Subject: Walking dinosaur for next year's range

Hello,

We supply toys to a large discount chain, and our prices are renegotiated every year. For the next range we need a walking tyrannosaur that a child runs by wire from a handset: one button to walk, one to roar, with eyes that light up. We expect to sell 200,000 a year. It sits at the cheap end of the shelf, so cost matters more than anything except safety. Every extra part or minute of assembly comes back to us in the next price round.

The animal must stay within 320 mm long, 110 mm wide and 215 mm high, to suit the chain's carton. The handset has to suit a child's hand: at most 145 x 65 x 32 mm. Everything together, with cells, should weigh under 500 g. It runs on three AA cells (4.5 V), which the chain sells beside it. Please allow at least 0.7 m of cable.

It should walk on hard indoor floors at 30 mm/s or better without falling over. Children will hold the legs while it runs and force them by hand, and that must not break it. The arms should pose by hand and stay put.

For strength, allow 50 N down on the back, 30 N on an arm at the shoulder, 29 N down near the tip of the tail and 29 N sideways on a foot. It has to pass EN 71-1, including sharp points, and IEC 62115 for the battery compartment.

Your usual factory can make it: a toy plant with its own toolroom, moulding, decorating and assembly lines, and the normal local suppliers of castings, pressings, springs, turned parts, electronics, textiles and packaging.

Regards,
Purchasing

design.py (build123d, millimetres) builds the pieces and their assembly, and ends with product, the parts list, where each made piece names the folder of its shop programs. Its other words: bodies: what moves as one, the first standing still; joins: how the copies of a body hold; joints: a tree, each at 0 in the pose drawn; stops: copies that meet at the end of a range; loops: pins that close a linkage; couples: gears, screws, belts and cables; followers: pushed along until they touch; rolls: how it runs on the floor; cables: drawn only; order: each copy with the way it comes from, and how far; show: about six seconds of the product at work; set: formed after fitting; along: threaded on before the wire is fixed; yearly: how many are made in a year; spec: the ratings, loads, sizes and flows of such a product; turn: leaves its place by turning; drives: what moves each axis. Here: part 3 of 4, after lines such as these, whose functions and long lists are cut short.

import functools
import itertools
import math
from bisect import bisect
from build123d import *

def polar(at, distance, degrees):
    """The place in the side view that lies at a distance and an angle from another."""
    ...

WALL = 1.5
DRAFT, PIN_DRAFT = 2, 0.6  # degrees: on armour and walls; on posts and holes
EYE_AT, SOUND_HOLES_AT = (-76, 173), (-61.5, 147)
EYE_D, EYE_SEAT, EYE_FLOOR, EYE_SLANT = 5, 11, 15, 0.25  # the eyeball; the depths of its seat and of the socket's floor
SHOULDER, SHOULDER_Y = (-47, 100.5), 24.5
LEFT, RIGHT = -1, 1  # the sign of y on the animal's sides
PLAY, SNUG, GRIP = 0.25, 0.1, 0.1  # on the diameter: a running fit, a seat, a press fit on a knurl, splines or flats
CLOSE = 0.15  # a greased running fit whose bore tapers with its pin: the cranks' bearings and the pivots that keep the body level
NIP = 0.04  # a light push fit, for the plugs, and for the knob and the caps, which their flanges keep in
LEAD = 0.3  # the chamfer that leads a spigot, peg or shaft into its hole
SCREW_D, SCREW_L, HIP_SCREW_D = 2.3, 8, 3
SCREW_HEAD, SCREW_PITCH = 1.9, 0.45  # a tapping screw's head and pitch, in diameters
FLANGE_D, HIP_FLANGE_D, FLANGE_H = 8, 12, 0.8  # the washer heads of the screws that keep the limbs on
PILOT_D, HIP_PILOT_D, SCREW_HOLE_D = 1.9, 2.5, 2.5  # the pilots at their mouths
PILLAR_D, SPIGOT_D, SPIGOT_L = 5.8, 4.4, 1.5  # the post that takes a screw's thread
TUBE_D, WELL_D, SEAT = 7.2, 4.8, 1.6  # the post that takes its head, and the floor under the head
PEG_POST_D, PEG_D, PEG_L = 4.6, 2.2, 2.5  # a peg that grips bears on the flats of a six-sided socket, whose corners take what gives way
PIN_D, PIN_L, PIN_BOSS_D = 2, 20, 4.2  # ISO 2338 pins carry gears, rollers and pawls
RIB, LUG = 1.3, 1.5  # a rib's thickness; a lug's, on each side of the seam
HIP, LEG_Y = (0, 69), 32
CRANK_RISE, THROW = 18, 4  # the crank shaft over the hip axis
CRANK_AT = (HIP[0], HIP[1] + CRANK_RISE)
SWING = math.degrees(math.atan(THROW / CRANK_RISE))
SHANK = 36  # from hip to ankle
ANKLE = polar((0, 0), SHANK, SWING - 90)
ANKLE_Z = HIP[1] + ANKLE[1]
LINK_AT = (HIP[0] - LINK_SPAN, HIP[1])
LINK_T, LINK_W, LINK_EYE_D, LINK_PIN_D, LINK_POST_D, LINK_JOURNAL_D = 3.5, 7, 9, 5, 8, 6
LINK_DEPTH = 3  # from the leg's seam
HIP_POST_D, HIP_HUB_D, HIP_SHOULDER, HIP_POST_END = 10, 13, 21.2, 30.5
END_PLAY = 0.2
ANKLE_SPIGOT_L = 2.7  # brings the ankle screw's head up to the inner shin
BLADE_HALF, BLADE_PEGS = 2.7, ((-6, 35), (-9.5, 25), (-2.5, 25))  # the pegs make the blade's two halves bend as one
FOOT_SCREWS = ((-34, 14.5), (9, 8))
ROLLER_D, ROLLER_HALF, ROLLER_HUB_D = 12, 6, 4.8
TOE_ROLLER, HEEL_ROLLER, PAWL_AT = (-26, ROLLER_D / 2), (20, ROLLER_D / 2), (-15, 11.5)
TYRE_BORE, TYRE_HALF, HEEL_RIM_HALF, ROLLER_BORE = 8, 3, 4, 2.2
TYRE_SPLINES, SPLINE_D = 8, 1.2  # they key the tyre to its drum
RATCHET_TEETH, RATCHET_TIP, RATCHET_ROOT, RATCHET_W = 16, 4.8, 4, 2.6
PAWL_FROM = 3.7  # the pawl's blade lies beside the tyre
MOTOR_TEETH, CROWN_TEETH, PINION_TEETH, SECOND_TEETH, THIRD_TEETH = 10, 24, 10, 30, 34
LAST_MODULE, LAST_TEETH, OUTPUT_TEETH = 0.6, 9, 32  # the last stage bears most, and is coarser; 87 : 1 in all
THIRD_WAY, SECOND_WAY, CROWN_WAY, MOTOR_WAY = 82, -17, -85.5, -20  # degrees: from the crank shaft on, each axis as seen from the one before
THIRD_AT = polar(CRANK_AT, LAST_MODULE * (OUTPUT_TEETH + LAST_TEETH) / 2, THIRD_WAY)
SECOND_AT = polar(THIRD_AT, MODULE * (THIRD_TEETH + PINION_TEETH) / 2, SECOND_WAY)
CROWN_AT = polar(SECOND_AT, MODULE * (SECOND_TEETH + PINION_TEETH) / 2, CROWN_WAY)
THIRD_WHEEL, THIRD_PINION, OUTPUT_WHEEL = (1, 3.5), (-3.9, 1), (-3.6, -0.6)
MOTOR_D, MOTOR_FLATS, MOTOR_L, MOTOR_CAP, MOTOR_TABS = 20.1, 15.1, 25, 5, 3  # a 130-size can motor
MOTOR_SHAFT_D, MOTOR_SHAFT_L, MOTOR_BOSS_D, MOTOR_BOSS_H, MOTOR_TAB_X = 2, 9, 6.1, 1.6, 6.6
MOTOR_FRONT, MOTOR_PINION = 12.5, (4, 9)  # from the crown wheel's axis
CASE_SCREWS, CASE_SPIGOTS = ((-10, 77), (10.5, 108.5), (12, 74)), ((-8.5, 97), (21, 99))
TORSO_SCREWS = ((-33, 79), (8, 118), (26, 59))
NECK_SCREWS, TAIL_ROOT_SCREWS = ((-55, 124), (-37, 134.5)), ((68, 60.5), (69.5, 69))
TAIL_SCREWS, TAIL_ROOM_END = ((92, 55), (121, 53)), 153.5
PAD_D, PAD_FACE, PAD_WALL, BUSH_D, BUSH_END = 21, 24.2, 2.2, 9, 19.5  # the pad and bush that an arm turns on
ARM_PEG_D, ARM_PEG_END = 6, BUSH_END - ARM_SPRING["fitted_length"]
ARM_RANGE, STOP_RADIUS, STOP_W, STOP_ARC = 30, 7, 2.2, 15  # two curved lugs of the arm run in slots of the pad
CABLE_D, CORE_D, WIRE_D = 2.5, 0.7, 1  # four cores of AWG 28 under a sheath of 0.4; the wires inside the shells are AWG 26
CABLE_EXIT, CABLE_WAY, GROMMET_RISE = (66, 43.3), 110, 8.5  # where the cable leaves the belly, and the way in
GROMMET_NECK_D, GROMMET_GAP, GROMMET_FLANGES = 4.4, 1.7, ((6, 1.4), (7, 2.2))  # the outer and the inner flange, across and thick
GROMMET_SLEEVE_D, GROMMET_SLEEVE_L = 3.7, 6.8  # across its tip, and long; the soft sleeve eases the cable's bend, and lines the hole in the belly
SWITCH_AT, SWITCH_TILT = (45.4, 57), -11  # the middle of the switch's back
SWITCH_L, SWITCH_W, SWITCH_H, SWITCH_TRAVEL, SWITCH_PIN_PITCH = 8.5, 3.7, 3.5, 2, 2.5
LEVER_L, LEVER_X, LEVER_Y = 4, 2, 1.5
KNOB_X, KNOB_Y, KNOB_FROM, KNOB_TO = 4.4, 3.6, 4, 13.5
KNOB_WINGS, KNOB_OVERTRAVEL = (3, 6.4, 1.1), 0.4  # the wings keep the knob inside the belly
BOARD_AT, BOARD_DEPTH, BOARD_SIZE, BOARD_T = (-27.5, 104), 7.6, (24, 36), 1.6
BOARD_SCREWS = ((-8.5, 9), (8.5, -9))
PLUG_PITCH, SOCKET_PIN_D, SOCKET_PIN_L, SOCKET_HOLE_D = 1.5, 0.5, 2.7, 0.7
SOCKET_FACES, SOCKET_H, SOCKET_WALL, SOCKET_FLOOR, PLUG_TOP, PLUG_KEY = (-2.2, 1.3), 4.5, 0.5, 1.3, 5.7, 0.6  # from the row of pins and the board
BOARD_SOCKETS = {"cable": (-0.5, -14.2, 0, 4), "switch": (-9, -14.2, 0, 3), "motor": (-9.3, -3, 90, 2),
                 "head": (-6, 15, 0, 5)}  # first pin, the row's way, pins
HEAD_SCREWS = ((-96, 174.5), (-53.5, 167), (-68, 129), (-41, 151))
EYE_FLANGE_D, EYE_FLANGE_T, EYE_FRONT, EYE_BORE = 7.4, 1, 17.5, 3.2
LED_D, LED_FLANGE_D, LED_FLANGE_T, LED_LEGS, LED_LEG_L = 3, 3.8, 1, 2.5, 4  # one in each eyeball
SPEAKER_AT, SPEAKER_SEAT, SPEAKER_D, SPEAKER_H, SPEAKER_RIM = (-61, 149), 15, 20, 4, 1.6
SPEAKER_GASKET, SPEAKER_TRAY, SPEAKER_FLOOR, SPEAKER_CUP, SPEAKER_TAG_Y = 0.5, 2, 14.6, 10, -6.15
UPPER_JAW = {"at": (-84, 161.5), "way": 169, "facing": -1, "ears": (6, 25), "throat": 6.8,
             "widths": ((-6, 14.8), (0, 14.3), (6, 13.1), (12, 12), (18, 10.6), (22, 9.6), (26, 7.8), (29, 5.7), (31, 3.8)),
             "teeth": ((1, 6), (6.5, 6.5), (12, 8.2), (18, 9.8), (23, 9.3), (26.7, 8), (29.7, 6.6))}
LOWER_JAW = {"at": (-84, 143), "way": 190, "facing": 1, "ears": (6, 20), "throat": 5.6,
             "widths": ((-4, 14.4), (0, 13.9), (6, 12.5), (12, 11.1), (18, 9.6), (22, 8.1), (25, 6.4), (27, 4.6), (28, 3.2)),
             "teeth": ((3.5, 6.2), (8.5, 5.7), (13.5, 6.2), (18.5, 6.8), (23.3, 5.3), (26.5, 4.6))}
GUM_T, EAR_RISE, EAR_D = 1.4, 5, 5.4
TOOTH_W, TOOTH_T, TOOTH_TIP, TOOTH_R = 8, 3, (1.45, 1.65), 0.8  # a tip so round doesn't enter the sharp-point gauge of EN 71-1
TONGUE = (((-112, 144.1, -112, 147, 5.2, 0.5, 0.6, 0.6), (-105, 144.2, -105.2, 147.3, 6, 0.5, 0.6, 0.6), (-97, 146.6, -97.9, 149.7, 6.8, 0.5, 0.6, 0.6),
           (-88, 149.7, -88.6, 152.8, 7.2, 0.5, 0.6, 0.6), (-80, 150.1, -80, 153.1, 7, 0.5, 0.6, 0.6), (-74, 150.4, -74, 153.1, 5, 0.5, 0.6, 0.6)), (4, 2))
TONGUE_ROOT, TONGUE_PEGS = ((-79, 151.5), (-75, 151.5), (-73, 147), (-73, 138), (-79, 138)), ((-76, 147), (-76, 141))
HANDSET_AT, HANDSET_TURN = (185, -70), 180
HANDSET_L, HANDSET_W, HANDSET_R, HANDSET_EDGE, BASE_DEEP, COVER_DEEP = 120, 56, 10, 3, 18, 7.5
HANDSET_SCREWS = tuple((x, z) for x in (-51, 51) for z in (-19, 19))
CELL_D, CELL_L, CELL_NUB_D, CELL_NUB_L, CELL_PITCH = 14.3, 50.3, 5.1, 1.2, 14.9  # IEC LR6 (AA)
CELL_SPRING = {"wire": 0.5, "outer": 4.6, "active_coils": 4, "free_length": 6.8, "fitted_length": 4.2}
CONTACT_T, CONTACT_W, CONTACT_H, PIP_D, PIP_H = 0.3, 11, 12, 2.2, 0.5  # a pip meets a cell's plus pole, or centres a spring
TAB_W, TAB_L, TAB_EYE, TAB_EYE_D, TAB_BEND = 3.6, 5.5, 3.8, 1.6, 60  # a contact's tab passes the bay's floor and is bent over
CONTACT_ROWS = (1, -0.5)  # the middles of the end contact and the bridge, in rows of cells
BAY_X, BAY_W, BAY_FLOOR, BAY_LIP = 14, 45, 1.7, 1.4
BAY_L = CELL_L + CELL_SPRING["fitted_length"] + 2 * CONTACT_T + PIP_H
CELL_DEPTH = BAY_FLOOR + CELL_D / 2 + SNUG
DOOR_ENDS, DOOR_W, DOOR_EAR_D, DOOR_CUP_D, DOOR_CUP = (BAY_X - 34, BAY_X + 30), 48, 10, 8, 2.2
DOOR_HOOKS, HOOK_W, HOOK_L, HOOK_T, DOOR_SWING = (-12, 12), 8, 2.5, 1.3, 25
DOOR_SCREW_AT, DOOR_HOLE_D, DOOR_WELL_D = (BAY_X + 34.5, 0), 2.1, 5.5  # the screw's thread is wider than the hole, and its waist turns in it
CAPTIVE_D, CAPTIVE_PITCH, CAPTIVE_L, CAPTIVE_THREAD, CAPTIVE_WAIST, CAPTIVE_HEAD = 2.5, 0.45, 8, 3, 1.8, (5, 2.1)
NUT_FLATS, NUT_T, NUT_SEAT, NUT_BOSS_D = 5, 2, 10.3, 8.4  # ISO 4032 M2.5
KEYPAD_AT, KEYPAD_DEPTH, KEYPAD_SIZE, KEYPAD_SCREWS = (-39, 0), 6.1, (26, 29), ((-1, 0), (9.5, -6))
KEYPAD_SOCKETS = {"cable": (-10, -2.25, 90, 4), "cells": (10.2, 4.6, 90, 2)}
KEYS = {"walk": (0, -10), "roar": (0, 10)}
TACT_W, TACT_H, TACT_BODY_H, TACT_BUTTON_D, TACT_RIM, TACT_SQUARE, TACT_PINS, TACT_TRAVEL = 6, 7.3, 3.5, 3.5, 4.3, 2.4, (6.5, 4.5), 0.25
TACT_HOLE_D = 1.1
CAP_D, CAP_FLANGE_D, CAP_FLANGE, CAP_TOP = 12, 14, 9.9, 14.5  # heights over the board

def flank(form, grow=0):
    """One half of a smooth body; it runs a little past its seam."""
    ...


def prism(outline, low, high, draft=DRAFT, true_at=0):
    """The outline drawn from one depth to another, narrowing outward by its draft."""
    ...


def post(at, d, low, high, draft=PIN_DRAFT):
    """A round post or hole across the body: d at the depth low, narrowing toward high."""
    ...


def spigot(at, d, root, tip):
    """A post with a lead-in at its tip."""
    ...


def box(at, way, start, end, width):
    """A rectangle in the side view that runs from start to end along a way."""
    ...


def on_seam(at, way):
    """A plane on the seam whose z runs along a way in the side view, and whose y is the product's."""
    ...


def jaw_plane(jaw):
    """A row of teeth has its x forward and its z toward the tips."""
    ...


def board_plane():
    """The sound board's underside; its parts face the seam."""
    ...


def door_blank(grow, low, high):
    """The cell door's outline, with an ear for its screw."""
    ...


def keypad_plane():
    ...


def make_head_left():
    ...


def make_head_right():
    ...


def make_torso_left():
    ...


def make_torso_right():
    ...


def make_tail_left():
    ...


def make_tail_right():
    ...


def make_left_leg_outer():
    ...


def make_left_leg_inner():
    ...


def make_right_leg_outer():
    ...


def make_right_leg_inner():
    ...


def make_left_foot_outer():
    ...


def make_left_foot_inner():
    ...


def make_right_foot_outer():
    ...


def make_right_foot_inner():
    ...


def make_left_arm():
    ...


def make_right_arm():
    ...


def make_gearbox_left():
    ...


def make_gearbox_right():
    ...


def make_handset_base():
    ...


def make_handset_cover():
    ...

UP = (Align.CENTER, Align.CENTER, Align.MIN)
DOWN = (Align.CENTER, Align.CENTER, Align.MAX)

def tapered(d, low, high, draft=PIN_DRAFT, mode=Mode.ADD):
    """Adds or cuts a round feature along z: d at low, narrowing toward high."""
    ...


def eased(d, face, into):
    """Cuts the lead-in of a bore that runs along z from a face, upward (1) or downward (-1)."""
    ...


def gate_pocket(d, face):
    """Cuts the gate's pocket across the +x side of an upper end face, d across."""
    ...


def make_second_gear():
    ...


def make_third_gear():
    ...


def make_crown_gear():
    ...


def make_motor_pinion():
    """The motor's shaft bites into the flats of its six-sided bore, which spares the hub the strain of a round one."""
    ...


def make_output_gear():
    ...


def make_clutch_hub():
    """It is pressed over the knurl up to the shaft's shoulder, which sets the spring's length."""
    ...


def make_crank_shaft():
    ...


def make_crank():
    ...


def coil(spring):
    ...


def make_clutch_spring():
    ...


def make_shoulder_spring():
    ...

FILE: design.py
def make_level_link():
    """Its eye hangs on the torso; its pin, on the z < 0 side, carries the foot's blade."""
    with BuildPart() as link:
        with BuildSketch():
            with Locations((SHANK / 2, 0)):
                SlotCenterToCenter(SHANK, LINK_W)
            Circle(LINK_EYE_D / 2)
        extrude(amount=LINK_T)
        chamfer(link.faces().sort_by(Axis.Z)[-1].edges(), 0.6)
        tapered(LINK_JOURNAL_D + CLOSE, LINK_T + 0.5, 0, mode=Mode.SUBTRACT)
        eased(LINK_JOURNAL_D + CLOSE, LINK_T, -1)
        with Locations((SHANK, 0)):
            tapered(LINK_PIN_D, 0, -LINK_DEPTH - BLADE_HALF)
            chamfer(link.faces().sort_by(Axis.Z)[0].edges(), LEAD)
            tapered(LINK_PIN_D - 2 * WALL, -LINK_DEPTH - BLADE_HALF, 0, mode=Mode.SUBTRACT)
    return link.part


def axle_hub(parting):
    """Adds the hub and bore of a piece that runs on a pin in the foot, drafted both ways from its parting."""
    for end in (-ROLLER_HALF, ROLLER_HALF):
        tapered(ROLLER_HUB_D, parting, end)
        tapered(ROLLER_BORE, parting, end, -PIN_DRAFT, Mode.SUBTRACT)
        eased(ROLLER_BORE, end, -end / ROLLER_HALF)

def make_ratchet_roller():
    """Seen from -y, with z toward the viewer, it turns only anticlockwise: forward."""
    pitch = 360 / RATCHET_TEETH
    with BuildPart() as roller:
        with BuildSketch(Plane.XY.offset(-TYRE_HALF)):
            Polygon(*(polar((0, 0), radius, 90 + pitch * k) for k in range(RATCHET_TEETH) for radius in (RATCHET_ROOT, RATCHET_TIP)), align=None)
        extrude(amount=-RATCHET_W)
        Cylinder(TYRE_BORE / 2, 2 * TYRE_HALF)
        with PolarLocations(TYRE_BORE / 2 - 0.1, TYRE_SPLINES, pitch / 4):
            Cylinder(SPLINE_D / 2, 2 * TYRE_HALF)
        axle_hub(-TYRE_HALF)
        gate_pocket(ROLLER_HUB_D, ROLLER_HALF)
    return roller.part


def make_tyre():
    with BuildPart() as tyre:
        Cylinder(ROLLER_D / 2, 2 * TYRE_HALF)
        fillet(tyre.edges().filter_by(GeomType.CIRCLE), 0.6)
        Hole((TYRE_BORE - GRIP) / 2)
        with PolarLocations(TYRE_BORE / 2 - 0.1, TYRE_SPLINES, 90 / RATCHET_TEETH):
            Hole((SPLINE_D - GRIP) / 2)
    return tyre.part


def make_heel_roller():
    with BuildPart() as roller:
        tapered(ROLLER_D, 0, HEEL_RIM_HALF)
        tapered(ROLLER_D - 2 * RIB, HEEL_RIM_HALF, WALL / 2, DRAFT, Mode.SUBTRACT)
        mirror(about=Plane.XY)
        axle_hub(0)
        gate_pocket(ROLLER_HUB_D, ROLLER_HALF)
    return roller.part


def make_pawl():
    """It lies on the ratchet by its own weight, with its tip behind a tooth."""
    tip = (TOE_ROLLER[0] - PAWL_AT[0] + 0.05, TOE_ROLLER[1] - PAWL_AT[1] + RATCHET_ROOT + 0.03)
    with BuildPart() as pawl:
        with BuildSketch(Plane.XY.offset(-PAWL_FROM)):
            Polygon(tip, (tip[0] + 1.9, tip[1] + 0.6), (0, -1.2), (0, 1.8), (tip[0] + 1.5, tip[1] + 2.8), (tip[0], tip[1] + 1.6), align=None)
        extrude(amount=TYRE_HALF + RATCHET_W - PAWL_FROM, dir=(0, 0, -1))
        axle_hub(-PAWL_FROM)
    return pawl.part


# ---------------------------------------------------------------- mouth and eyes


def width_at(jaw, along):
    (a, u), (b, v) = next(pair for pair in zip(jaw["widths"], jaw["widths"][1:]) if along <= pair[1][0] or pair[1] == jaw["widths"][-1])
    return u + (v - u) * (along - a) / (b - a)


def tooth(jaw, along, length):
    """A wedge at the plate's edge, with its tip and its edges rounded."""
    ends = max(along - TOOTH_W / 2, jaw["widths"][0][0] + 0.5), min(along + TOOTH_W / 2, jaw["widths"][-1][0] - 0.2)
    behind, middle, ahead = (Vector(x, width_at(jaw, x) - 0.15, -0.3) for x in (ends[0], along, ends[1]))
    foot, base = Plane(behind, x_dir=ahead - behind, z_dir=(0, 0, 1)), (ahead - behind).length
    tip = min(foot.to_local_coords(middle).X + TOOTH_TIP[0] / 2, base) - 0.4
    corners = [(x, y, 0) for x in (0, base) for y in (0, -TOOTH_T)] + [(tip - x, -0.3 - y, length + 0.3) for x in (0, TOOTH_TIP[0]) for y in (0, TOOTH_TIP[1])]
    with BuildPart(mode=Mode.PRIVATE) as wedge:
        ConvexPolyhedron([foot.from_local_coords(corner) for corner in corners])
        fillet(wedge.edges() - wedge.edges().group_by(Axis.Z)[0], TOOTH_R)
    return wedge.part


def gums(jaw):
    """A row of teeth on its plate, with two ears that the head's pegs pass through."""
    with BuildPart() as row:
        with BuildSketch():
            Polygon(*jaw["widths"], *((x, -y) for x, y in reversed(jaw["widths"])), align=None)
        extrude(amount=GUM_T, dir=(0, 0, -1))
        teeth = [tooth(jaw, *size) for size in jaw["teeth"]]
        add(teeth + [one.mirror(Plane.XZ) for one in teeth])
        with BuildSketch(Plane.XY.offset(-GUM_T)):
            with Locations(*((along, 0) for along in jaw["ears"])):
                Rectangle(EAR_D, 2 * LUG)
        extrude(amount=EAR_RISE + EAR_D / 2 - GUM_T, dir=(0, 0, -1), taper=PIN_DRAFT)
        back, half = jaw["widths"][0]
        with BuildSketch():
            with Locations((back + WALL / 2, 0)):
                Rectangle(WALL, 2 * half - 1)
        extrude(amount=jaw["throat"], taper=PIN_DRAFT)
    return row.part


def ear_pins(jaw, length):
    return [Solid.make_cylinder((PEG_D + SNUG) / 2, length, Plane((along, -LUG - 1, -EAR_RISE), z_dir=(0, 1, 0))) for along in jaw["ears"]]


def make_upper_teeth():
    with BuildPart() as row:
        add(gums(UPPER_JAW))
        add(ear_pins(UPPER_JAW, 4 * LUG), mode=Mode.SUBTRACT)
    return row.part


def make_lower_teeth():
    with BuildPart() as row:
        add(gums(LOWER_JAW))
        add(ear_pins(LOWER_JAW, 4 * LUG), mode=Mode.SUBTRACT)
    return row.part


def make_tongue():
    with BuildPart() as tongue:
        add(flank(TONGUE))
        add(prism(TONGUE_ROOT, -0.6, LUG))
        split(bisect_by=Plane.XZ)
        mirror(about=Plane.XZ)
        add([post(at, PEG_D + SNUG, -2 * LUG, 2 * LUG, 0) for at in TONGUE_PEGS], mode=Mode.SUBTRACT)
    return tongue.part


def make_eyeball():
    """An opal cap over a lamp; its flange seats inside the head."""
    with BuildPart() as eye:
        Cylinder(EYE_FLANGE_D / 2, EYE_FLANGE_T, align=DOWN)
        tapered(EYE_D, 0, EYE_FRONT - EYE_SEAT)
        fillet(eye.faces().sort_by(Axis.Z)[-1].edges(), 2)
        tapered(EYE_BORE, -EYE_FLANGE_T, EYE_FRONT - EYE_SEAT - WALL, mode=Mode.SUBTRACT)
    return eye.part


# ---------------------------------------------------------------- electrics


def make_switch_knob():
    """Built on the switch's lever, along z."""
    with BuildPart() as knob:
        with BuildSketch(Plane.XY.offset(KNOB_FROM)):
            RectangleRounded(KNOB_X, KNOB_Y, 0.5)
        extrude(amount=KNOB_TO - KNOB_FROM, taper=PIN_DRAFT)
        chamfer(knob.faces().sort_by(Axis.Z)[-1].edges(), 0.3)
        with Locations((0, 0, KNOB_FROM)):
            Box(*KNOB_WINGS, align=UP)
        Box(LEVER_X - NIP, LEVER_Y - NIP, SWITCH_H + LEVER_L, align=UP, mode=Mode.SUBTRACT)
        chamfer(knob.faces().sort_by(Axis.Z)[0].inner_wires()[0].edges(), LEAD)
    return knob.part


def make_grommet():
    """It is moulded onto the cable, and its groove sits in a notch between two shells; z points inward."""
    with BuildPart() as grommet:
        Cylinder(GROMMET_NECK_D / 2, GROMMET_GAP)
        for (d, thick), way, align in zip(GROMMET_FLANGES, (-1, 1), (DOWN, UP)):
            with Locations((0, 0, way * GROMMET_GAP / 2)):
                Cylinder(d / 2, thick, align=align)
        chamfer(grommet.edges().filter_by(GeomType.CIRCLE).filter_by(lambda rim: rim.radius > GROMMET_NECK_D / 2 + SNUG), LEAD)
        with Locations((0, 0, -GROMMET_GAP / 2 - GROMMET_FLANGES[0][1])):
            Cone(GROMMET_SLEEVE_D / 2, GROMMET_NECK_D / 2, GROMMET_SLEEVE_L, align=DOWN)
        Hole(CABLE_D / 2)
    return grommet.part


def pads(row):
    x, y, way, count = row
    return [polar((x, y), k * PLUG_PITCH, way) for k in range(count)]


def bare_board(size, screws, sockets, legs=()):
    with BuildPart() as board:
        with BuildSketch():
            RectangleRounded(*size, 1)
        extrude(amount=BOARD_T)
        for places, d in ((screws, SCREW_HOLE_D), ([at for row in sockets.values() for at in pads(row)], SOCKET_HOLE_D), (legs, TACT_HOLE_D)):
            if places:
                with Locations(*places):
                    Hole(d / 2)
    return board.part


def make_sound_board():
    return bare_board(BOARD_SIZE, BOARD_SCREWS, BOARD_SOCKETS)


def make_key_board():
    return bare_board(KEYPAD_SIZE, KEYPAD_SCREWS, KEYPAD_SOCKETS,
                      [(x + i * TACT_PINS[0] / 2, y + j * TACT_PINS[1] / 2) for x, y in KEYS.values() for i in (-1, 1) for j in (-1, 1)])


def make_key_cap():
    """Built over the board's top; its socket takes the switch's square head."""
    with BuildPart() as cap:
        with Locations((0, 0, CAP_FLANGE - 1)):
            Cylinder(CAP_FLANGE_D / 2, 1, align=UP)
        tapered(CAP_D, CAP_FLANGE, CAP_TOP)
        fillet(cap.faces().sort_by(Axis.Z)[-1].edges(), 1.2)
        tapered(CAP_D - 2 * RIB, CAP_FLANGE - 1, CAP_TOP - WALL, DRAFT, Mode.SUBTRACT)
        tapered(TACT_SQUARE + 2 * WALL, CAP_TOP - WALL, TACT_RIM + 0.5)
        Box(TACT_SQUARE - NIP, TACT_SQUARE - NIP, TACT_H, align=UP, mode=Mode.SUBTRACT)
        chamfer(cap.faces().sort_by(Axis.Z)[0].inner_wires()[0].edges(), LEAD)
        tapered(TACT_SQUARE - 0.6, TACT_H, CAP_TOP - WALL, mode=Mode.SUBTRACT)
    return cap.part


def door_well():
    return post(DOOR_SCREW_AT, DOOR_WELL_D, BASE_DEEP - DOOR_CUP, BASE_DEEP + 1, -PIN_DRAFT)


def make_cell_door():
    inside = BASE_DEEP - WALL
    with BuildPart() as door:
        add(door_blank(0, inside, BASE_DEEP))
        add([prism(box((DOOR_ENDS[0], z), 0, -HOOK_L, HOOK_L, HOOK_W), inside - HOOK_T, inside, -5 * DRAFT, inside) for z in DOOR_HOOKS])
        add(spigot(DOOR_SCREW_AT, DOOR_CUP_D, BASE_DEEP - 1, inside - DOOR_CUP))
        add([door_well(), post(DOOR_SCREW_AT, DOOR_HOLE_D, 0, BASE_DEEP, 0)], mode=Mode.SUBTRACT)
    return door.part


def contact_outline(bridge, tab=TAB_L):
    """A contact in the flat, as (x, y, corner radius): y = 0 stands on the bay's floor, and the tab hangs under it."""
    half, end = (CONTACT_W + CELL_PITCH * bridge - PLAY) / 2, 0.5 * (tab == TAB_L)
    corners = [(TAB_W / 2, -tab, end), (TAB_W / 2, 0, 0.3), (half, 0, 0.8), (half, CONTACT_H, 0.5)]
    return corners + [(-x, y, radius) for x, y, radius in reversed(corners)]


def pips(bridge):
    return [(x * CELL_PITCH, CELL_DEPTH - BAY_FLOOR) for x in ((-0.5, 0.5) if bridge else (0,))]


def flat_contact(bridge, tab=TAB_L):
    with BuildPart() as plate:
        with BuildSketch() as flat:
            Polygon(*(corner[:2] for corner in contact_outline(bridge, tab)), align=None)
            for x, y, radius in contact_outline(bridge, tab):
                if radius:
                    fillet(flat.vertices().sort_by_distance((x, y, 0))[0], radius)
            with Locations((0, -TAB_EYE)):
                Circle(TAB_EYE_D / 2, mode=Mode.SUBTRACT)
        extrude(amount=CONTACT_T)
        for z, mode in ((CONTACT_T, Mode.ADD), (0, Mode.SUBTRACT)):
            with Locations(*((*at, z) for at in pips(bridge))):
                Cone(PIP_D / 2 + PIP_H, PIP_D / 2, PIP_H, align=UP, mode=mode)
    return plate.part


def bent_tab():
    """Takes the tab's free end from the flat to where it lies once it is bent, round a radius of one thickness."""
    return Pos(0, -WALL, -CONTACT_T) * Rot(TAB_BEND, 0, 0) * Pos(0, WALL + math.radians(TAB_BEND) * 1.5 * CONTACT_T, CONTACT_T)


def contact(bridge):
    free_end = flat_contact(bridge).split(Plane.XZ.offset(WALL + math.radians(TAB_BEND) * 1.5 * CONTACT_T))
    with BuildPart() as plate:
        add(flat_contact(bridge, WALL))
        revolve(plate.faces().sort_by(Axis.Y)[0], Axis((0, -WALL, -CONTACT_T), (1, 0, 0)), TAB_BEND)
        add(bent_tab() * free_end)
    return plate.part


def make_bridge_contact():
    return contact(bridge=True)


def make_end_contact():
    return contact(bridge=False)


def make_cell_spring():
    return coil(CELL_SPRING)


# ---------------------------------------------------------------- bought parts


def tapping_screw(d, flange=0):
    """A pan-head screw for plastics, with a cross recess; the face that bears lies on z = 0."""
    head, top = SCREW_HEAD * d, 0.83 * d
    with BuildPart() as screw:
        with BuildSketch(Plane.XZ):
            Polygon((0, -SCREW_L), (d / 10, -SCREW_L), (d / 2, 0.8 * d - SCREW_L), (d / 2, 0), (head / 2, 0), (head / 2, 0.58 * top),
                    (head / 3, top), (0, top), align=None)
        revolve(axis=Axis.Z)
        if flange:
            Cylinder(flange / 2, FLANGE_H, align=UP)
        with Locations((0, 0, top)):
            Box(d, 0.5, d / 2, align=DOWN, mode=Mode.SUBTRACT)
            Box(0.5, d, d / 2, align=DOWN, mode=Mode.SUBTRACT)
    return screw.part


def make_screw():
    return tapping_screw(SCREW_D)


def make_flanged_screw():
    return tapping_screw(SCREW_D, FLANGE_D)


def make_hip_screw():
    return tapping_screw(HIP_SCREW_D, HIP_FLANGE_D)


def make_captive_screw():
    """A pan-head machine screw that is threaded only at its tip."""
    r, waist, (head, top), thread = CAPTIVE_D / 2, CAPTIVE_WAIST / 2, CAPTIVE_HEAD, CAPTIVE_THREAD - CAPTIVE_L
    with BuildPart() as screw:
        with BuildSketch(Plane.XZ):
            Polygon((0, -CAPTIVE_L), (r - LEAD, -CAPTIVE_L), (r, LEAD - CAPTIVE_L), (r, thread), (waist, thread), (waist, 0), (head / 2, 0),
                    (head / 2, 0.58 * top), (head / 3, top), (0, top), align=None)
        revolve(axis=Axis.Z)
        with Locations((0, 0, top)):
            Box(CAPTIVE_D, 0.5, r, align=DOWN, mode=Mode.SUBTRACT)
            Box(0.5, CAPTIVE_D, r, align=DOWN, mode=Mode.SUBTRACT)
    return screw.part


def make_nut():
    with BuildPart() as nut:
        with BuildSketch():
            RegularPolygon(NUT_FLATS / 2, 6, major_radius=False)
        extrude(amount=NUT_T)
        Hole(CAPTIVE_D / 2)
    return nut.part


def housing(ways, less, low, high, mode=Mode.ADD):
    """Adds or cuts a block round a socket's row of pins, the first of which is the origin; less takes a wall off it."""
    with Locations(((ways - 1) * PLUG_PITCH / 2, sum(SOCKET_FACES) / 2, low)):
        Box((ways + 1) * PLUG_PITCH - 2 * less, SOCKET_FACES[1] - SOCKET_FACES[0] - 2 * less, high - low, align=UP, mode=mode)


def keys(ways, wide, low, mode=Mode.ADD):
    """Adds a plug's two ribs, or cuts their slots: they lie on one side, so that it fits only one way round."""
    with Locations(*((k * PLUG_PITCH, SOCKET_FACES[0] + SOCKET_WALL, low) for k in (0, ways - 1))):
        Box(wide, 2 * SOCKET_WALL, SOCKET_H - low, align=UP, mode=mode)


def socket(ways):
    with BuildPart() as body:
        housing(ways, 0, 0, SOCKET_H)
        housing(ways, SOCKET_WALL, SOCKET_FLOOR, SOCKET_H, Mode.SUBTRACT)
        keys(ways, PLUG_KEY + SNUG, SOCKET_FLOOR, Mode.SUBTRACT)
        with Locations(*((k * PLUG_PITCH, 0, -SOCKET_PIN_L) for k in range(ways))):
            Cylinder(SOCKET_PIN_D / 2, SOCKET_PIN_L + SOCKET_H - 0.5, align=UP)
    return body.part


def plug(ways):
    """It is built in its socket, whose pins its contacts grip."""
    with BuildPart() as body:
        housing(ways, SOCKET_WALL - NIP / 2, SOCKET_FLOOR, SOCKET_H)
        chamfer(body.faces().sort_by(Axis.Z)[0].edges(), LEAD)
        housing(ways, 0, SOCKET_H, PLUG_TOP)
        keys(ways, PLUG_KEY, SOCKET_FLOOR + 2 * LEAD)
        with Locations(*((k * PLUG_PITCH, 0) for k in range(ways))):
            Cylinder(SOCKET_PIN_D / 2, SOCKET_H, align=UP, mode=Mode.SUBTRACT)
    return body.part


def make_socket_2():
    return socket(2)


def make_socket_3():
    return socket(3)


def make_socket_4():
    return socket(4)


def make_socket_5():
    return socket(5)


def make_plug_2():
    return plug(2)


def make_plug_3():
    return plug(3)


def make_plug_4():
    return plug(4)


def make_plug_5():
    return plug(5)


def make_pin():
    with BuildPart() as pin:
        Cylinder(PIN_D / 2, PIN_L, align=UP)
        chamfer(pin.edges().filter_by(GeomType.CIRCLE), 0.2)
    return pin.part


def make_cell():
    with BuildPart() as cell:
        Cylinder(CELL_D / 2, CELL_L - CELL_NUB_L, align=UP)
        chamfer(cell.edges().filter_by(GeomType.CIRCLE), 0.4)
        Cylinder(CELL_NUB_D / 2, CELL_L, align=UP)
    return cell.part


def make_led():
    with BuildPart() as led:
        Cylinder(LED_D / 2, 5.2, align=UP)
        fillet(led.edges().sort_by(Axis.Z)[-1], 1.4)
        Cylinder(LED_FLANGE_D / 2, LED_FLANGE_T, align=UP)
        with Locations((-LED_LEGS / 2, 0), (LED_LEGS / 2, 0)):
            Box(0.5, 0.5, LED_LEG_L, align=DOWN)
    return led.part


def make_motor():
    with BuildPart() as motor:
        for top, length, less in ((0, MOTOR_L - MOTOR_CAP, 0), (MOTOR_CAP - MOTOR_L, MOTOR_CAP, 1)):  # the drawn can, then its plastic end cap
            with BuildSketch(Plane.XY.offset(top)):
                Circle((MOTOR_D - less) / 2)
                Rectangle(MOTOR_D + 1, MOTOR_FLATS - less, mode=Mode.INTERSECT)
            extrude(amount=-length)
        fillet(motor.faces().sort_by(Axis.Z)[-1].edges(), 0.9)
        Cylinder(MOTOR_BOSS_D / 2, MOTOR_BOSS_H, align=UP)
        Cylinder(MOTOR_SHAFT_D / 2 + 0.02, 2 * MOTOR_BOSS_H + 2, mode=Mode.SUBTRACT)
        with Locations((0, 0, -MOTOR_L)):
            Cylinder(MOTOR_BOSS_D / 2, MOTOR_TABS / 2, align=DOWN)
        with Locations((-MOTOR_TAB_X, 0, -MOTOR_L), (MOTOR_TAB_X, 0, -MOTOR_L)):
            Box(0.4, 2, MOTOR_TABS, align=DOWN)
    return motor.part


def make_motor_shaft():
    with BuildPart() as shaft:
        with Locations((0, 0, MOTOR_SHAFT_L)):
            Cylinder(MOTOR_SHAFT_D / 2, MOTOR_SHAFT_L + MOTOR_BOSS_H + 0.9, align=DOWN)
        chamfer(shaft.edges().group_by(Axis.Z)[-1], 0.2)
    return shaft.part


def make_speaker_basket():
    inner, floor, rim = SPEAKER_D / 2 - SPEAKER_RIM - 0.8, SPEAKER_FLOOR / 2, -SPEAKER_GASKET
    with BuildPart() as basket:
        with BuildSketch(Plane.XZ):
            Polygon((0, -SPEAKER_TRAY), (floor, -SPEAKER_TRAY), (inner, rim), (SPEAKER_D / 2, rim), (SPEAKER_D / 2, rim - 0.5), (inner + 0.5, rim - 0.5),
                    (floor + 0.4, -SPEAKER_TRAY - 0.5), (0, -SPEAKER_TRAY - 0.5), align=None)
        revolve(axis=Axis.Z)
        with PolarLocations((SPEAKER_CUP + SPEAKER_FLOOR) / 4, 6):
            Hole(0.8)
        with Locations((0, 0, -SPEAKER_H)):
            Cylinder(SPEAKER_CUP / 2, SPEAKER_H - SPEAKER_TRAY, align=UP)
        fillet(basket.edges().group_by(Axis.Z)[0], 0.5)
    return basket.part


def make_speaker_cone():
    edge, rim, voice, low = SPEAKER_D / 2 - SPEAKER_RIM - 0.02, -SPEAKER_GASKET, SPEAKER_CUP * 0.36, 0.6 - SPEAKER_TRAY
    line = ((edge, rim), (edge - 2.2, rim), (voice, low), (voice / 2, low + 0.7), (0, low + 0.9))
    with BuildPart() as cone:
        with BuildSketch(Plane.XZ):
            Polygon(*line, *((r, z + 0.25) for r, z in reversed(line)), align=None)
        revolve(axis=Axis.Z)
    return cone.part


def make_speaker_gasket():
    with BuildPart() as gasket:
        Cylinder(SPEAKER_D / 2, SPEAKER_GASKET, align=DOWN)
        Hole(SPEAKER_D / 2 - SPEAKER_RIM)
    return gasket.part


def make_speaker_terminals():
    with BuildPart() as terminals:
        with Locations((0, SPEAKER_TAG_Y, -SPEAKER_TRAY - 0.5)):
            Box(3.8, 1.7, 0.6, align=DOWN)
        with Locations(*((x, SPEAKER_TAG_Y, -SPEAKER_TRAY - 1.1) for x in (-1, 1))):
            Cylinder(0.7, 0.2, align=DOWN)
    return terminals.part


def make_slide_switch():
    with BuildPart() as body:
        Box(SWITCH_L - 0.4, SWITCH_W - 0.4, SWITCH_H, align=UP)
        with Locations((0, 0, SWITCH_H)):
            Box(SWITCH_L, SWITCH_W, SWITCH_H - 0.8, align=DOWN)
            Box(LEVER_X + SWITCH_TRAVEL + 0.2, LEVER_Y + 0.2, 2, mode=Mode.SUBTRACT)
        with Locations(*((k * SWITCH_PIN_PITCH, 0, -1.2) for k in (-1, 0, 1))):
            Box(0.6, 0.4, 4)
    return body.part


def make_switch_lever():
    with BuildPart() as lever:
        with Locations((-SWITCH_TRAVEL / 2, 0, SWITCH_H + LEVER_L)):
            Box(LEVER_X, LEVER_Y, LEVER_L + 0.95, align=DOWN)
    return lever.part


def make_key_switch():
    side, pin = TACT_W / 2, TACT_PINS[0] / 2
    with BuildPart() as body:
        Box(TACT_W, TACT_W, TACT_BODY_H, align=UP)
        with Locations((0, 0, TACT_BODY_H)):
            Cylinder(TACT_BUTTON_D / 2 + 0.1, 2.6, mode=Mode.SUBTRACT)
        for y in (-TACT_PINS[1] / 2, TACT_PINS[1] / 2):
            with BuildSketch(Plane.XZ.offset(y)):
                Polygon((side - 0.3, 1), (side - 0.3, 1.3), (pin + 0.15, 1.3), (pin + 0.15, -3.5), (pin - 0.15, -3.5), (pin - 0.15, 1), align=None)
                mirror(about=Plane.YZ)
            extrude(amount=0.35, both=True)
    return body.part


def make_key_plunger():
    with BuildPart() as plunger:
        with Locations((0, 0, TACT_RIM)):
            Cylinder(TACT_BUTTON_D / 2, TACT_RIM - TACT_BODY_H + 0.8, align=DOWN)
            Box(TACT_SQUARE, TACT_SQUARE, TACT_H - TACT_RIM, align=UP)
    return plunger.part


# ---------------------------------------------------------------- places
SIDES = {LEFT: "left", RIGHT: "right"}


def lateral(at, y, way=LEFT, turn=0):
    """Lays a piece's z across the body, pointing to the left or to the right."""
    return Pos(at[0], y, at[1]) * Rot(-90 * way, 0, 0) * Rot(0, 0, turn)


def meshed(turn, teeth, way, pinion=PINION_TEETH):
    """The turn of a pinion that meshes with a wheel, and lies a given way from it."""
    return (way + 180 + (180 - (turn - way) * teeth) / pinion) % (360 / pinion)


def head_seat(at, gap=0, way=RIGHT, reach=SPIGOT_L):
    return lateral(at, way * (gap + reach + SEAT), way)


def point(place, *local):
    return list((place * Pos(*local)).position)


THIRD_TURN = meshed(0, OUTPUT_TEETH, THIRD_WAY, LAST_TEETH)
SECOND_TURN = meshed(THIRD_TURN, THIRD_TEETH, SECOND_WAY)
CROWN_TURN = meshed(SECOND_TURN, SECOND_TEETH, CROWN_WAY)
PINION_TURN = 180 / MOTOR_TEETH - 90 + (CROWN_TURN - MOTOR_WAY) * CROWN_TEETH / MOTOR_TEETH
MOTOR = on_seam(polar(CROWN_AT, MOTOR_FRONT, MOTOR_WAY), MOTOR_WAY + 180).location
LEGS = {side: Pos(HIP[0], side * LEG_Y, HIP[1]) * Rot(0, SWING + side * SWING, 0) for side in SIDES}
FEET = {side: Pos(HIP[0] - side * ANKLE[0], side * LEG_Y, 0) for side in SIDES}
LINKS = {side: Plane((LINK_AT[0], side * (LEG_Y - LINK_DEPTH), LINK_AT[1]), x_dir=(-side * ANKLE[0], 0, ANKLE[1]), z_dir=(0, -side, 0)).location
         for side in SIDES}
ARMS = {side: Pos(SHOULDER[0], side * SHOULDER_Y, SHOULDER[1]) for side in SIDES}
BOARD, SPEAKER = board_plane().location, lateral(SPEAKER_AT, -SPEAKER_SEAT)
LEDS = {side: lateral(EYE_AT, side * (EYE_SEAT - EYE_FLANGE_T - LED_FLANGE_T), side) for side in SIDES}
SWITCH = on_seam(SWITCH_AT, SWITCH_TILT - 90).location
LEVER = SWITCH * Pos(-SWITCH_TRAVEL / 2, 0, 0)  # toward the tail is on
HANDSET = Pos(*HANDSET_AT, BASE_DEEP) * Rot(0, 0, HANDSET_TURN) * Rot(90, 0, 0)
KEYPAD = HANDSET * keypad_plane().location
SOCKETS = {name: board * Location((x, y, BOARD_T), (0, 0, way)) for name, board, (x, y, way, _) in (
    *((name, BOARD, row) for name, row in BOARD_SOCKETS.items()), ("keys", KEYPAD, KEYPAD_SOCKETS["cable"]), ("cells", KEYPAD, KEYPAD_SOCKETS["cells"]))}
KEY_PLACES = [KEYPAD * Pos(*at, BOARD_T) for at in KEYS.values()]
CELL_SEATS = [HANDSET * Pos(0, -CELL_DEPTH, 0) * on_seam((BAY_X - way * (BAY_L / 2 - CONTACT_T), row * CELL_PITCH), 90 - 90 * way).location
              for row, way in ((-1, 1), (0, -1), (1, 1))]
CONTACTS = {(way, row): HANDSET * Plane((BAY_X + way * BAY_L / 2, -BAY_FLOOR, way * row * CELL_PITCH), x_dir=(0, 0, -way), z_dir=(-way, 0, 0)).location
            for way in (-1, 1) for row in CONTACT_ROWS}
GROMMETS = [on_seam(polar(CABLE_EXIT, GROMMET_RISE, CABLE_WAY), CABLE_WAY).location, HANDSET * on_seam((WALL / 2 + SNUG - HANDSET_L / 2, 0), 0).location]
SCREWS = {
    "gearbox": [head_seat(at) for at in CASE_SCREWS],
    "head": [head_seat(at) for at in HEAD_SCREWS],
    "tail": [head_seat(at) for at in TAIL_SCREWS],
    "torso": [head_seat(at) for at in TORSO_SCREWS] + [head_seat(at, LUG) for at in (*NECK_SCREWS, *TAIL_ROOT_SCREWS)],
    **{f"{name} ankle": [LEGS[side] * head_seat(ANKLE, BLADE_HALF + END_PLAY, -side, ANKLE_SPIGOT_L)] for side, name in SIDES.items()},
    **{f"{name} foot": [FEET[side] * head_seat(at, way=-side) for at in FOOT_SCREWS] for side, name in SIDES.items()},
    "handset": [HANDSET * head_seat(at, way=LEFT) for at in HANDSET_SCREWS],
    "sound board": [BOARD * Pos(*at, BOARD_T) for at in BOARD_SCREWS],
    "key board": [KEYPAD * Pos(*at, BOARD_T) for at in KEYPAD_SCREWS]}
FLANGED_SCREWS = {
    **{f"{name} shoulder": [lateral(SHOULDER, side * ARM_PEG_END, -side)] for side, name in SIDES.items()},
    **{f"{name} link": [lateral(LINK_AT, side * (LEG_Y - LINK_DEPTH + END_PLAY), side)] for side, name in SIDES.items()}}
PINS = {
    "gearbox": [lateral(at, PIN_L / 2) for at in (THIRD_AT, SECOND_AT, CROWN_AT)],
    **{f"{name} foot": [FEET[side] * lateral(at, PIN_L / 2) for at in (TOE_ROLLER, HEEL_ROLLER, PAWL_AT)] for side, name in SIDES.items()}}

if __name__ == "__main__":
    crank, link, tyre, ratchet_roller, heel_roller, pawl = make_crank(), make_level_link(), make_tyre(), make_ratchet_roller(), make_heel_roller(), make_pawl()
    screw, flanged_screw, hip_screw, pin, shoulder_spring = make_screw(), make_flanged_screw(), make_hip_screw(), make_pin(), make_shoulder_spring()
    eyeball, led, grommet, cell, cell_spring = make_eyeball(), make_led(), make_grommet(), make_cell(), make_cell_spring()
    end_contact, bridge_contact = make_end_contact(), make_bridge_contact()
    key_switch, key_plunger, key_cap = make_key_switch(), make_key_plunger(), make_key_cap()
    socket_2, socket_4, plug_2, plug_4 = make_socket_2(), make_socket_4(), make_plug_2(), make_plug_4()
    assembly = Compound(children=[
        Location() * make_torso_left(),  # Torso left-1
        Location() * make_torso_right(),  # Torso right-1
        Location() * make_head_left(),  # Head left-1
        Location() * make_head_right(),  # Head right-1
        Location() * make_tail_left(),  # Tail left-1
        Location() * make_tail_right(),  # Tail right-1
        jaw_plane(UPPER_JAW).location * make_upper_teeth(),  # Upper teeth-1
        jaw_plane(LOWER_JAW).location * make_lower_teeth(),  # Lower teeth-1
        Location() * make_tongue(),  # Tongue-1
        *[lateral(EYE_AT, side * EYE_SEAT, side) * eyeball for side in SIDES],  # Eyeball
        ARMS[LEFT] * make_left_arm(),  # Left arm-1
        ARMS[RIGHT] * make_right_arm(),  # Right arm-1
        LEGS[LEFT] * make_left_leg_outer(),  # Left leg outer-1
        LEGS[LEFT] * make_left_leg_inner(),  # Left leg inner-1
        LEGS[RIGHT] * make_right_leg_outer(),  # Right leg outer-1
        LEGS[RIGHT] * make_right_leg_inner(),  # Right leg inner-1
        *[LINKS[side] * link for side in SIDES],  # Level link
        FEET[LEFT] * make_left_foot_outer(),  # Left foot outer-1
        FEET[LEFT] * make_left_foot_inner(),  # Left foot inner-1
        FEET[RIGHT] * make_right_foot_outer(),  # Right foot outer-1
        FEET[RIGHT] * make_right_foot_inner(),  # Right foot inner-1
        *[FEET[side] * lateral(TOE_ROLLER, 0) * ratchet_roller for side in SIDES],  # Ratchet roller
        *[FEET[side] * lateral(TOE_ROLLER, 0) * tyre for side in SIDES],  # Tyre
        *[FEET[side] * lateral(HEEL_ROLLER, 0) * heel_roller for side in SIDES],  # Heel roller
        *[FEET[side] * lateral(PAWL_AT, 0) * pawl for side in SIDES],  # Pawl
        Location() * make_gearbox_left(),  # Gearbox left-1
        Location() * make_gearbox_right(),  # Gearbox right-1
        MOTOR * make_motor(),  # Motor-1
        MOTOR * make_motor_shaft(),  # Motor shaft-1
        MOTOR * Location((0, 0, MOTOR_FRONT - MOTOR_PINION[1]), (0, 0, PINION_TURN)) * make_motor_pinion(),  # Motor pinion-1
        lateral(CROWN_AT, 0, turn=CROWN_TURN) * make_crown_gear(),  # Crown gear-1
        lateral(SECOND_AT, 0, turn=SECOND_TURN) * make_second_gear(),  # Second gear-1
        lateral(THIRD_AT, 0, turn=THIRD_TURN) * make_third_gear(),  # Third gear-1
        lateral(CRANK_AT, 0) * make_output_gear(),  # Output gear-1
        lateral(CRANK_AT, 0) * make_clutch_hub(),  # Clutch hub-1
        lateral(CRANK_AT, -OUTPUT_WHEEL[1]) * make_clutch_spring(),  # Clutch spring-1
        lateral(CRANK_AT, 0) * make_crank_shaft(),  # Crank shaft-1
        *[lateral(CRANK_AT, 0, side, 90 - 90 * side) * crank for side in SIDES],  # Crank
        BOARD * make_sound_board(),  # Sound board-1
        SPEAKER * make_speaker_basket(),  # Speaker basket-1
        SPEAKER * make_speaker_cone(),  # Speaker cone-1
        SPEAKER * make_speaker_gasket(),  # Speaker gasket-1
        SPEAKER * make_speaker_terminals(),  # Speaker terminals-1
        *[LEDS[side] * led for side in SIDES],  # LED
        SWITCH * make_slide_switch(),  # Power switch-1
        SWITCH * make_switch_lever(),  # Switch lever-1
        LEVER * make_switch_knob(),  # Switch knob-1
        *[place * grommet for place in GROMMETS],  # Grommet
        HANDSET * make_handset_base(),  # Handset base-1
        HANDSET * make_handset_cover(),  # Handset cover-1
        HANDSET * make_cell_door(),  # Cell door-1
        HANDSET * lateral(DOOR_SCREW_AT, DOOR_CUP - BASE_DEEP) * make_captive_screw(),  # Captive screw-1
        HANDSET * lateral(DOOR_SCREW_AT, NUT_T - NUT_SEAT) * make_nut(),  # Nut-1
        KEYPAD * make_key_board(),  # Key board-1
        *[SOCKETS[name] * socket_2 for name in ("motor", "cells")],  # Socket 2
        *[SOCKETS[name] * plug_2 for name in ("motor", "cells")],  # Plug 2
        SOCKETS["switch"] * make_socket_3(),  # Socket 3-1
        SOCKETS["switch"] * make_plug_3(),  # Plug 3-1
        *[SOCKETS[name] * socket_4 for name in ("cable", "keys")],  # Socket 4
        *[SOCKETS[name] * plug_4 for name in ("cable", "keys")],  # Plug 4
        SOCKETS["head"] * make_socket_5(),  # Socket 5-1
        SOCKETS["head"] * make_plug_5(),  # Plug 5-1
        *[place * key_switch for place in KEY_PLACES],  # Key switch
        *[place * key_plunger for place in KEY_PLACES],  # Key plunger
        *[place * key_cap for place in KEY_PLACES],  # Key cap
        *[CONTACTS[way, CONTACT_ROWS[0]] * end_contact for way in (-1, 1)],  # End contact
        *[CONTACTS[way, CONTACT_ROWS[1]] * bridge_contact for way in (-1, 1)],  # Bridge contact
        *[place * cell_spring for place in CELL_SEATS],  # Cell spring
        *[place * Pos(0, 0, CELL_SPRING["fitted_length"]) * cell for place in CELL_SEATS],  # Cell

        *[lateral(SHOULDER, side * ARM_PEG_END, side) * shoulder_spring for side in SIDES],  # Shoulder spring
        *[place * pin for places in PINS.values() for place in places],  # Pin
        *[place * screw for places in SCREWS.values() for place in places],  # Screw
        *[place * flanged_screw for places in FLANGED_SCREWS.values() for place in places],  # Flanged screw
        *[lateral(HIP, side * HIP_POST_END, side) * hip_screw for side in SIDES],  # Hip screw
    ])

# ---------------------------------------------------------------- the product


def numbered(name, groups):
    """The copies' names, group by group."""
    count = itertools.count(1)
    return {group: [f"{name}-{next(count)}" for _ in places] for group, places in groups.items()}


def made(material, finish, *names):
    return {name: {"folder": name.lower().replace(" ", "_"), "material": material, "finish": finish} for name in names}


def unit(bought, **parts):
    return {name.replace("_", " "): {"bought": bought, "material": material, "finish": finish, "grams": grams}
            for name, (material, finish, grams) in parts.items()}


def washer_head(d, flange, grams):
    return {"bought": f"washer-head tapping screw {d} x {SCREW_L}, head {flange}", "material": "steel", "finish": "zinc steel", "grams": grams,
            "threads": [{"male": True, "d": d, "pitch": -SCREW_PITCH * d, "from": [0, 0, 0], "to": [0, 0, -SCREW_L]}]}


def hinge(name, on, at, axis=(0, -1, 0), moves=None, **words):
    return {"name": name, "type": "hinge", "on": on, "moves": moves or name, "at": list(at), "axis": list(axis), **words}


def way_of(place, *local):
    return list((place * Pos(*local)).position - place.position)


def put(copies, way, travel=30):
    return {"put": [copies] if isinstance(copies, str) else list(copies), "from": list(way), "travel": travel}


def group(name, first, *steps):
    return {"group": name, "steps": [{"put": [first] if isinstance(first, str) else first}, *steps]}


def lead(colour, *points, d=WIRE_D):
    """A wire through its points; at each it runs from the one before to the one after."""
    at = [Vector(*p) for p in points]
    ways = [((b - p).normalized() if b != p else Vector()) + ((p - a).normalized() if a != p else Vector())
            for a, p, b in zip(at[:1] + at, at, at[1:] + at[-1:])]
    return {"d": d, "finish": f"{colour} plastic", "through": [["frame", list(p), list(way.normalized())] for p, way in zip(at, ways)]}


def to_plug(name, way, *lean):
    """A wire's last points: it arches in from the side that it leans to, and enters one way of a plug from above."""
    aside = Vector(*lean).normalized() * 3 * WIRE_D
    return [point(SOCKETS[name] * Pos(way * PLUG_PITCH, 0, PLUG_TOP), *at) for at in (aside + Vector(0, 0, 3.4 * WIRE_D), (0, 0, 0.4), (0, 0, 0))]


def beside(run, *shift):
    """One wire's share of the run of a pair."""
    return [Vector(at) + Vector(shift) for at in run]


def side_view(at, y=0):
    return [at[0], y, at[1]]


SCREW, FLANGED, PIN = numbered("Screw", SCREWS), numbered("Flanged screw", FLANGED_SCREWS), numbered("Pin", PINS)
LIMBS = [(side, name, name.title(), k) for k, (side, name) in enumerate(SIDES.items(), 1)]
GREY, DARK, NATURAL = "#767473 plastic", "#34363b plastic", "white plastic"
FROM_LEFT, FROM_RIGHT, FROM_ABOVE, FROM_BELOW = (0, -1, 0), (0, 1, 0), (0, 0, 1), (0, 0, -1)
SPEAKER_PARTS = ["Speaker basket-1", "Speaker cone-1", "Speaker gasket-1", "Speaker terminals-1"]
SPRING_SEATS = ("End contact-1", "Bridge contact-2", "Bridge contact-1")
CORES = ("red", "black", "yellow", "white")  # plus, minus, walk, roar
PLUGGED = {"Sound board-1": ("2-1", "3-1", "4-1", "5-1"), "Key board-1": ("2-2", "4-2")}  # each board's sockets and plugs
DOOR_OPEN = way_of(HANDSET * Rot(0, 0, -DOOR_SWING), 1, 0, 0)
TRAIL = ((69.8, 0, 35.5), (80.8, 0, 24.3), (103.6, 0, 13.9), (137.5, 0, 7.6), (179.5, 0, 8.2), (235, -1.5, 3))
COIL_AT, COIL_R, COIL_TURNS = (300, -36), 33, 2.5  # the cable is 0.8 m long, and its slack lies coiled on the floor
COIL = [(*polar(COIL_AT, COIL_R, 90 - a), CABLE_D / 2 + (CABLE_D + 0.3) * a / 360) for a in range(0, round(360 * COIL_TURNS) + 1, 45)]
BELLY_RUN = ((-26, 2, 80), (-15, -3, 70), (0, -4, 66.5), (15, -5, 66), (28, -7, 65), (42, -7, 61), (53, -3, 59.5), (60, 0, 57))
ROUND_MOTOR = ((5, 3, -31), (2, 9.5, -28), (1, 11.5, -18))
MOTOR_RUN = ((29, 9.8, 68.5), (17, 3.5, 68.3), (0, 3.5, 69), (-14, 3.5, 72), (-19, 6, 84), (-19, 4, 95))
SWITCH_RUN = ((35, 7.6, 63), (26, 7.6, 65), (-8, 6.6, 68), (-19, 4, 81))
SPEAKER_RUN = ((-53, -1.5, 141), (-51.8, -0.7, 135.5), (-46, -0.7, 128.5), (-36, 2.5, 124.5))
EYE_RUN = ((-70, -1.5, 169), (-60, 0.7, 161), (-55, 0.7, 151), (-51.8, 0.7, 135.5), (-46, 0.7, 128.5), (-33, 4.5, 126))
EYE_LOOP = ((-83, -2.3, 172), (-87, 0, 171.5), (-83, 2.3, 172))  # from one lamp to the other
CELL_RUNS = (((36, 2.5, 13), (-17, 4, -3)), ((-17, 3, -13), (-21.5, 4.4, -8.5)))  # in the handset
LOST_MOTION = 2.3  # of each stroke: half a ratchet tooth, and the play of crank pin, hip and ankle
STRIDE = 2 * (2 * SHANK * THROW / CRANK_RISE - LOST_MOTION)  # for each turn of the cranks
CRANK_RPM, SHOW_TURNS = 80, 5

product = {
    "name": "Remote control walking dinosaur",
    "yearly": 200000,
    "pieces": {
        **made("ABS", GREY, "Torso left", "Torso right", "Head left", "Head right", "Tail left", "Tail right", "Left arm", "Right arm", "Handset base",
               "Handset cover", "Cell door",
               *(f"{title} {limb} {half}" for _, _, title, _ in LIMBS for limb in ("leg", "foot") for half in ("outer", "inner"))),
        **made("ABS", DARK, "Upper teeth", "Lower teeth", "Gearbox left", "Gearbox right"),
        **made("ABS", "#d01414 plastic", "Switch knob", "Key cap"),
        **made("TPU", "#d01414 plastic", "Tongue"),
        **made("PS", NATURAL, "Eyeball"),
        **made("acetal (POM)", NATURAL, "Motor pinion", "Crown gear", "Second gear", "Third gear", "Clutch hub", "Crank"),
        **made("PA6", NATURAL, "Output gear"),
        **made("acetal (POM)", DARK, "Level link", "Ratchet roller", "Heel roller", "Pawl"),
        **made("TPE", "black rubber", "Tyre"),
        **made("TPU", "black rubber", "Grommet"),
        **made("cold-heading steel C10C", "zinc steel", "Crank shaft"),
        **made("spring steel", "steel", "Clutch spring", "Shoulder spring"),
        **made("spring steel", "nickel", "Cell spring"),
        **{name: {**piece, "set": True} for name, piece in made("brass C260", "nickel", "End contact", "Bridge contact").items()},
        **made("FR4", "green", "Sound board", "Key board"),
        **unit("small brushed DC motor 130, 6 V, 12500 rpm", Motor=("steel", "zinc steel", 16.6), Motor_shaft=("steel", "steel", 0.27)),
        **unit("small loudspeaker 20 x 4, 8 ohm, 0.5 W", Speaker_basket=("zinc steel", "zinc steel", 2.4), Speaker_cone=("polyester film", "black", 0.08),
               Speaker_gasket=("grey board", "grey", 0.04), Speaker_terminals=("epoxy board with solder pads", "green", 0.01)),
        **unit("slide switch SPDT, 8.5 x 3.7, 2 mm travel, lever 4, 0.5 A", Power_switch=("zinc steel", "zinc steel", 0.24),
               Switch_lever=("pom", "black plastic", 0.04)),
        **unit("tactile switch 6 x 6 x 7.3, through-hole, square head, 1.6 N", Key_switch=("pa6", "black plastic", 0.25),
               Key_plunger=("pom", "grey plastic", 0.055)),
        **{f"Socket {ways}": {"bought": f"JST ZH socket B{ways}B-ZR, 1 A", "material": "pa6", "finish": NATURAL, "grams": 0.035 * ways}
           for ways in range(2, 6)},
        **{f"Plug {ways}": {"bought": f"JST ZH plug ZHR-{ways} with crimp contacts, 1 A", "material": "pa6", "finish": NATURAL, "grams": 0.03 * ways}
           for ways in range(2, 6)},
        "LED": {"bought": "LED 3", "finish": "clear"},
        "Cell": {"bought": "CELL AA"},
        "Pin": {"bought": f"ISO2338 {PIN_D}x{PIN_L}"},
        "Screw": {"bought": f"TAPPING {SCREW_D}x{SCREW_L}"},
        "Captive screw": {"bought": f"captive pan-head screw M{CAPTIVE_D} x {CAPTIVE_L}, waisted", "material": "steel", "finish": "zinc steel", "grams": 0.48,
                          "threads": [{"male": True, "d": CAPTIVE_D, "pitch": CAPTIVE_PITCH, "from": [0, 0, CAPTIVE_THREAD - CAPTIVE_L],
                                       "to": [0, 0, -CAPTIVE_L]}]},
        "Nut": {"bought": f"ISO4032 M{CAPTIVE_D}"},
        "Flanged screw": washer_head(SCREW_D, FLANGE_D, 0.65),
        "Hip screw": washer_head(HIP_SCREW_D, HIP_FLANGE_D, 1.35)},
    # The output gear slips on the crank shaft when a leg is forced
    "bodies": {
        "frame": ["Torso left-1"],
        "crank": ["Crank shaft-1", "Crank-1", "Crank-2", "Clutch hub-1", "Output gear-1", "Clutch spring-1"],
        "third gear": ["Third gear-1"], "second gear": ["Second gear-1"], "crown gear": ["Crown gear-1"], "rotor": ["Motor shaft-1", "Motor pinion-1"],
        **{body: copies for _, name, title, k in LIMBS for body, copies in {
            f"{name} leg": [f"{title} leg inner-1", f"{title} leg outer-1", *SCREW[f"{name} ankle"]],
            f"{name} link": [f"Level link-{k}"],
            f"{name} foot": [f"{title} foot outer-1", f"{title} foot inner-1", *SCREW[f"{name} foot"], *PIN[f"{name} foot"]],
            f"{name} toe roller": [f"Ratchet roller-{k}", f"Tyre-{k}"],
            f"{name} heel roller": [f"Heel roller-{k}"],
            f"{name} pawl": [f"Pawl-{k}"],
            f"{name} arm": [f"{title} arm-1", f"Shoulder spring-{k}", *FLANGED[f"{name} shoulder"]]}.items()},
        "power switch": ["Switch lever-1", "Switch knob-1"],
        **{f"{key} key": [f"Key plunger-{k}", f"Key cap-{k}"] for k, key in enumerate(KEYS, 1)}},
    "joins": [
        ["Motor pinion-1", "Motor shaft-1", "press"], ["Clutch hub-1", "Crank shaft-1", "press"], ["Switch knob-1", "Switch lever-1", "press"],
        ["Speaker gasket-1", "Head left-1", "glue"],
        *(join for _, name, title, k in LIMBS for join in (
            [f"Crank-{k}", "Crank shaft-1", "press"], [f"Tyre-{k}", f"Ratchet roller-{k}", "press"],
            *([f"{title} {limb} outer-1", f"{title} {limb} inner-1", "press"] for limb in ("leg", "foot")),
            [f"Eyeball-{k}", f"Head {name}-1", "glue"], [f"LED-{k}", f"Eyeball-{k}", "glue"])),
        *(join for k in (1, 2) for join in (
            [f"Key cap-{k}", f"Key plunger-{k}", "press"], [f"Key switch-{k}", "Key board-1", "solder"],
            [f"End contact-{k}", "Handset base-1", "stake"], [f"Bridge contact-{k}", "Handset base-1", "stake"])),
        *(join for board, copies in PLUGGED.items() for copy in copies
          for join in ([f"Socket {copy}", board, "solder"], [f"Plug {copy}", f"Socket {copy}", "press"])),
        *([f"Cell spring-{k}", seat, "solder"] for k, seat in enumerate(SPRING_SEATS, 1))],
    "joints": [
        hinge("crank", "frame", side_view(CRANK_AT)),
        hinge("third gear", "frame", side_view(THIRD_AT)), hinge("second gear", "frame", side_view(SECOND_AT)),
        hinge("crown gear", "frame", side_view(CROWN_AT)),
        hinge("rotor", "frame", MOTOR.position, way_of(MOTOR, 0, 0, 1)),
        *(joint for side, name, _, k in LIMBS for joint in (
            hinge(f"{name} hip", "frame", side_view(HIP, side * HIP_POST_END), moves=f"{name} leg"),
            hinge(f"{name} ankle", f"{name} leg", point(FEET[side], 0, 0, ANKLE_Z), moves=f"{name} foot"),
            hinge(f"{name} link", "frame", LINKS[side].position),
            hinge(f"{name} toe roller", f"{name} foot", point(FEET[side], *side_view(TOE_ROLLER))),
            hinge(f"{name} heel roller", f"{name} foot", point(FEET[side], *side_view(HEEL_ROLLER))),
            hinge(f"{name} pawl", f"{name} foot", point(FEET[side], *side_view(PAWL_AT)), range=[-50, 1]),
            hinge(f"{name} shoulder", "frame", side_view(SHOULDER, side * PAD_FACE), FROM_RIGHT, f"{name} arm", range=[-ARM_RANGE, ARM_RANGE],
                  holds_by=[f"Shoulder spring-{k}", f"Torso {name}-1"]))),
        {"name": "power switch", "type": "slide", "on": "frame", "moves": "power switch", "at": point(LEVER, 0, 0, SWITCH_H), "axis": way_of(SWITCH, 1, 0, 0),
         "range": [0, SWITCH_TRAVEL]},
        *({"name": f"{key} key", "type": "slide", "on": "frame", "moves": f"{key} key", "at": point(place, 0, 0, TACT_H), "axis": list(FROM_BELOW),
           "range": [0, TACT_TRAVEL]} for key, place in zip(KEYS, KEY_PLACES))],
    "stops": [{"joint": f"{name} shoulder", "at": end, "between": [f"{title} arm-1", f"Torso {name}-1"]} for _, name, title, _ in LIMBS
              for end in (-ARM_RANGE, ARM_RANGE)],
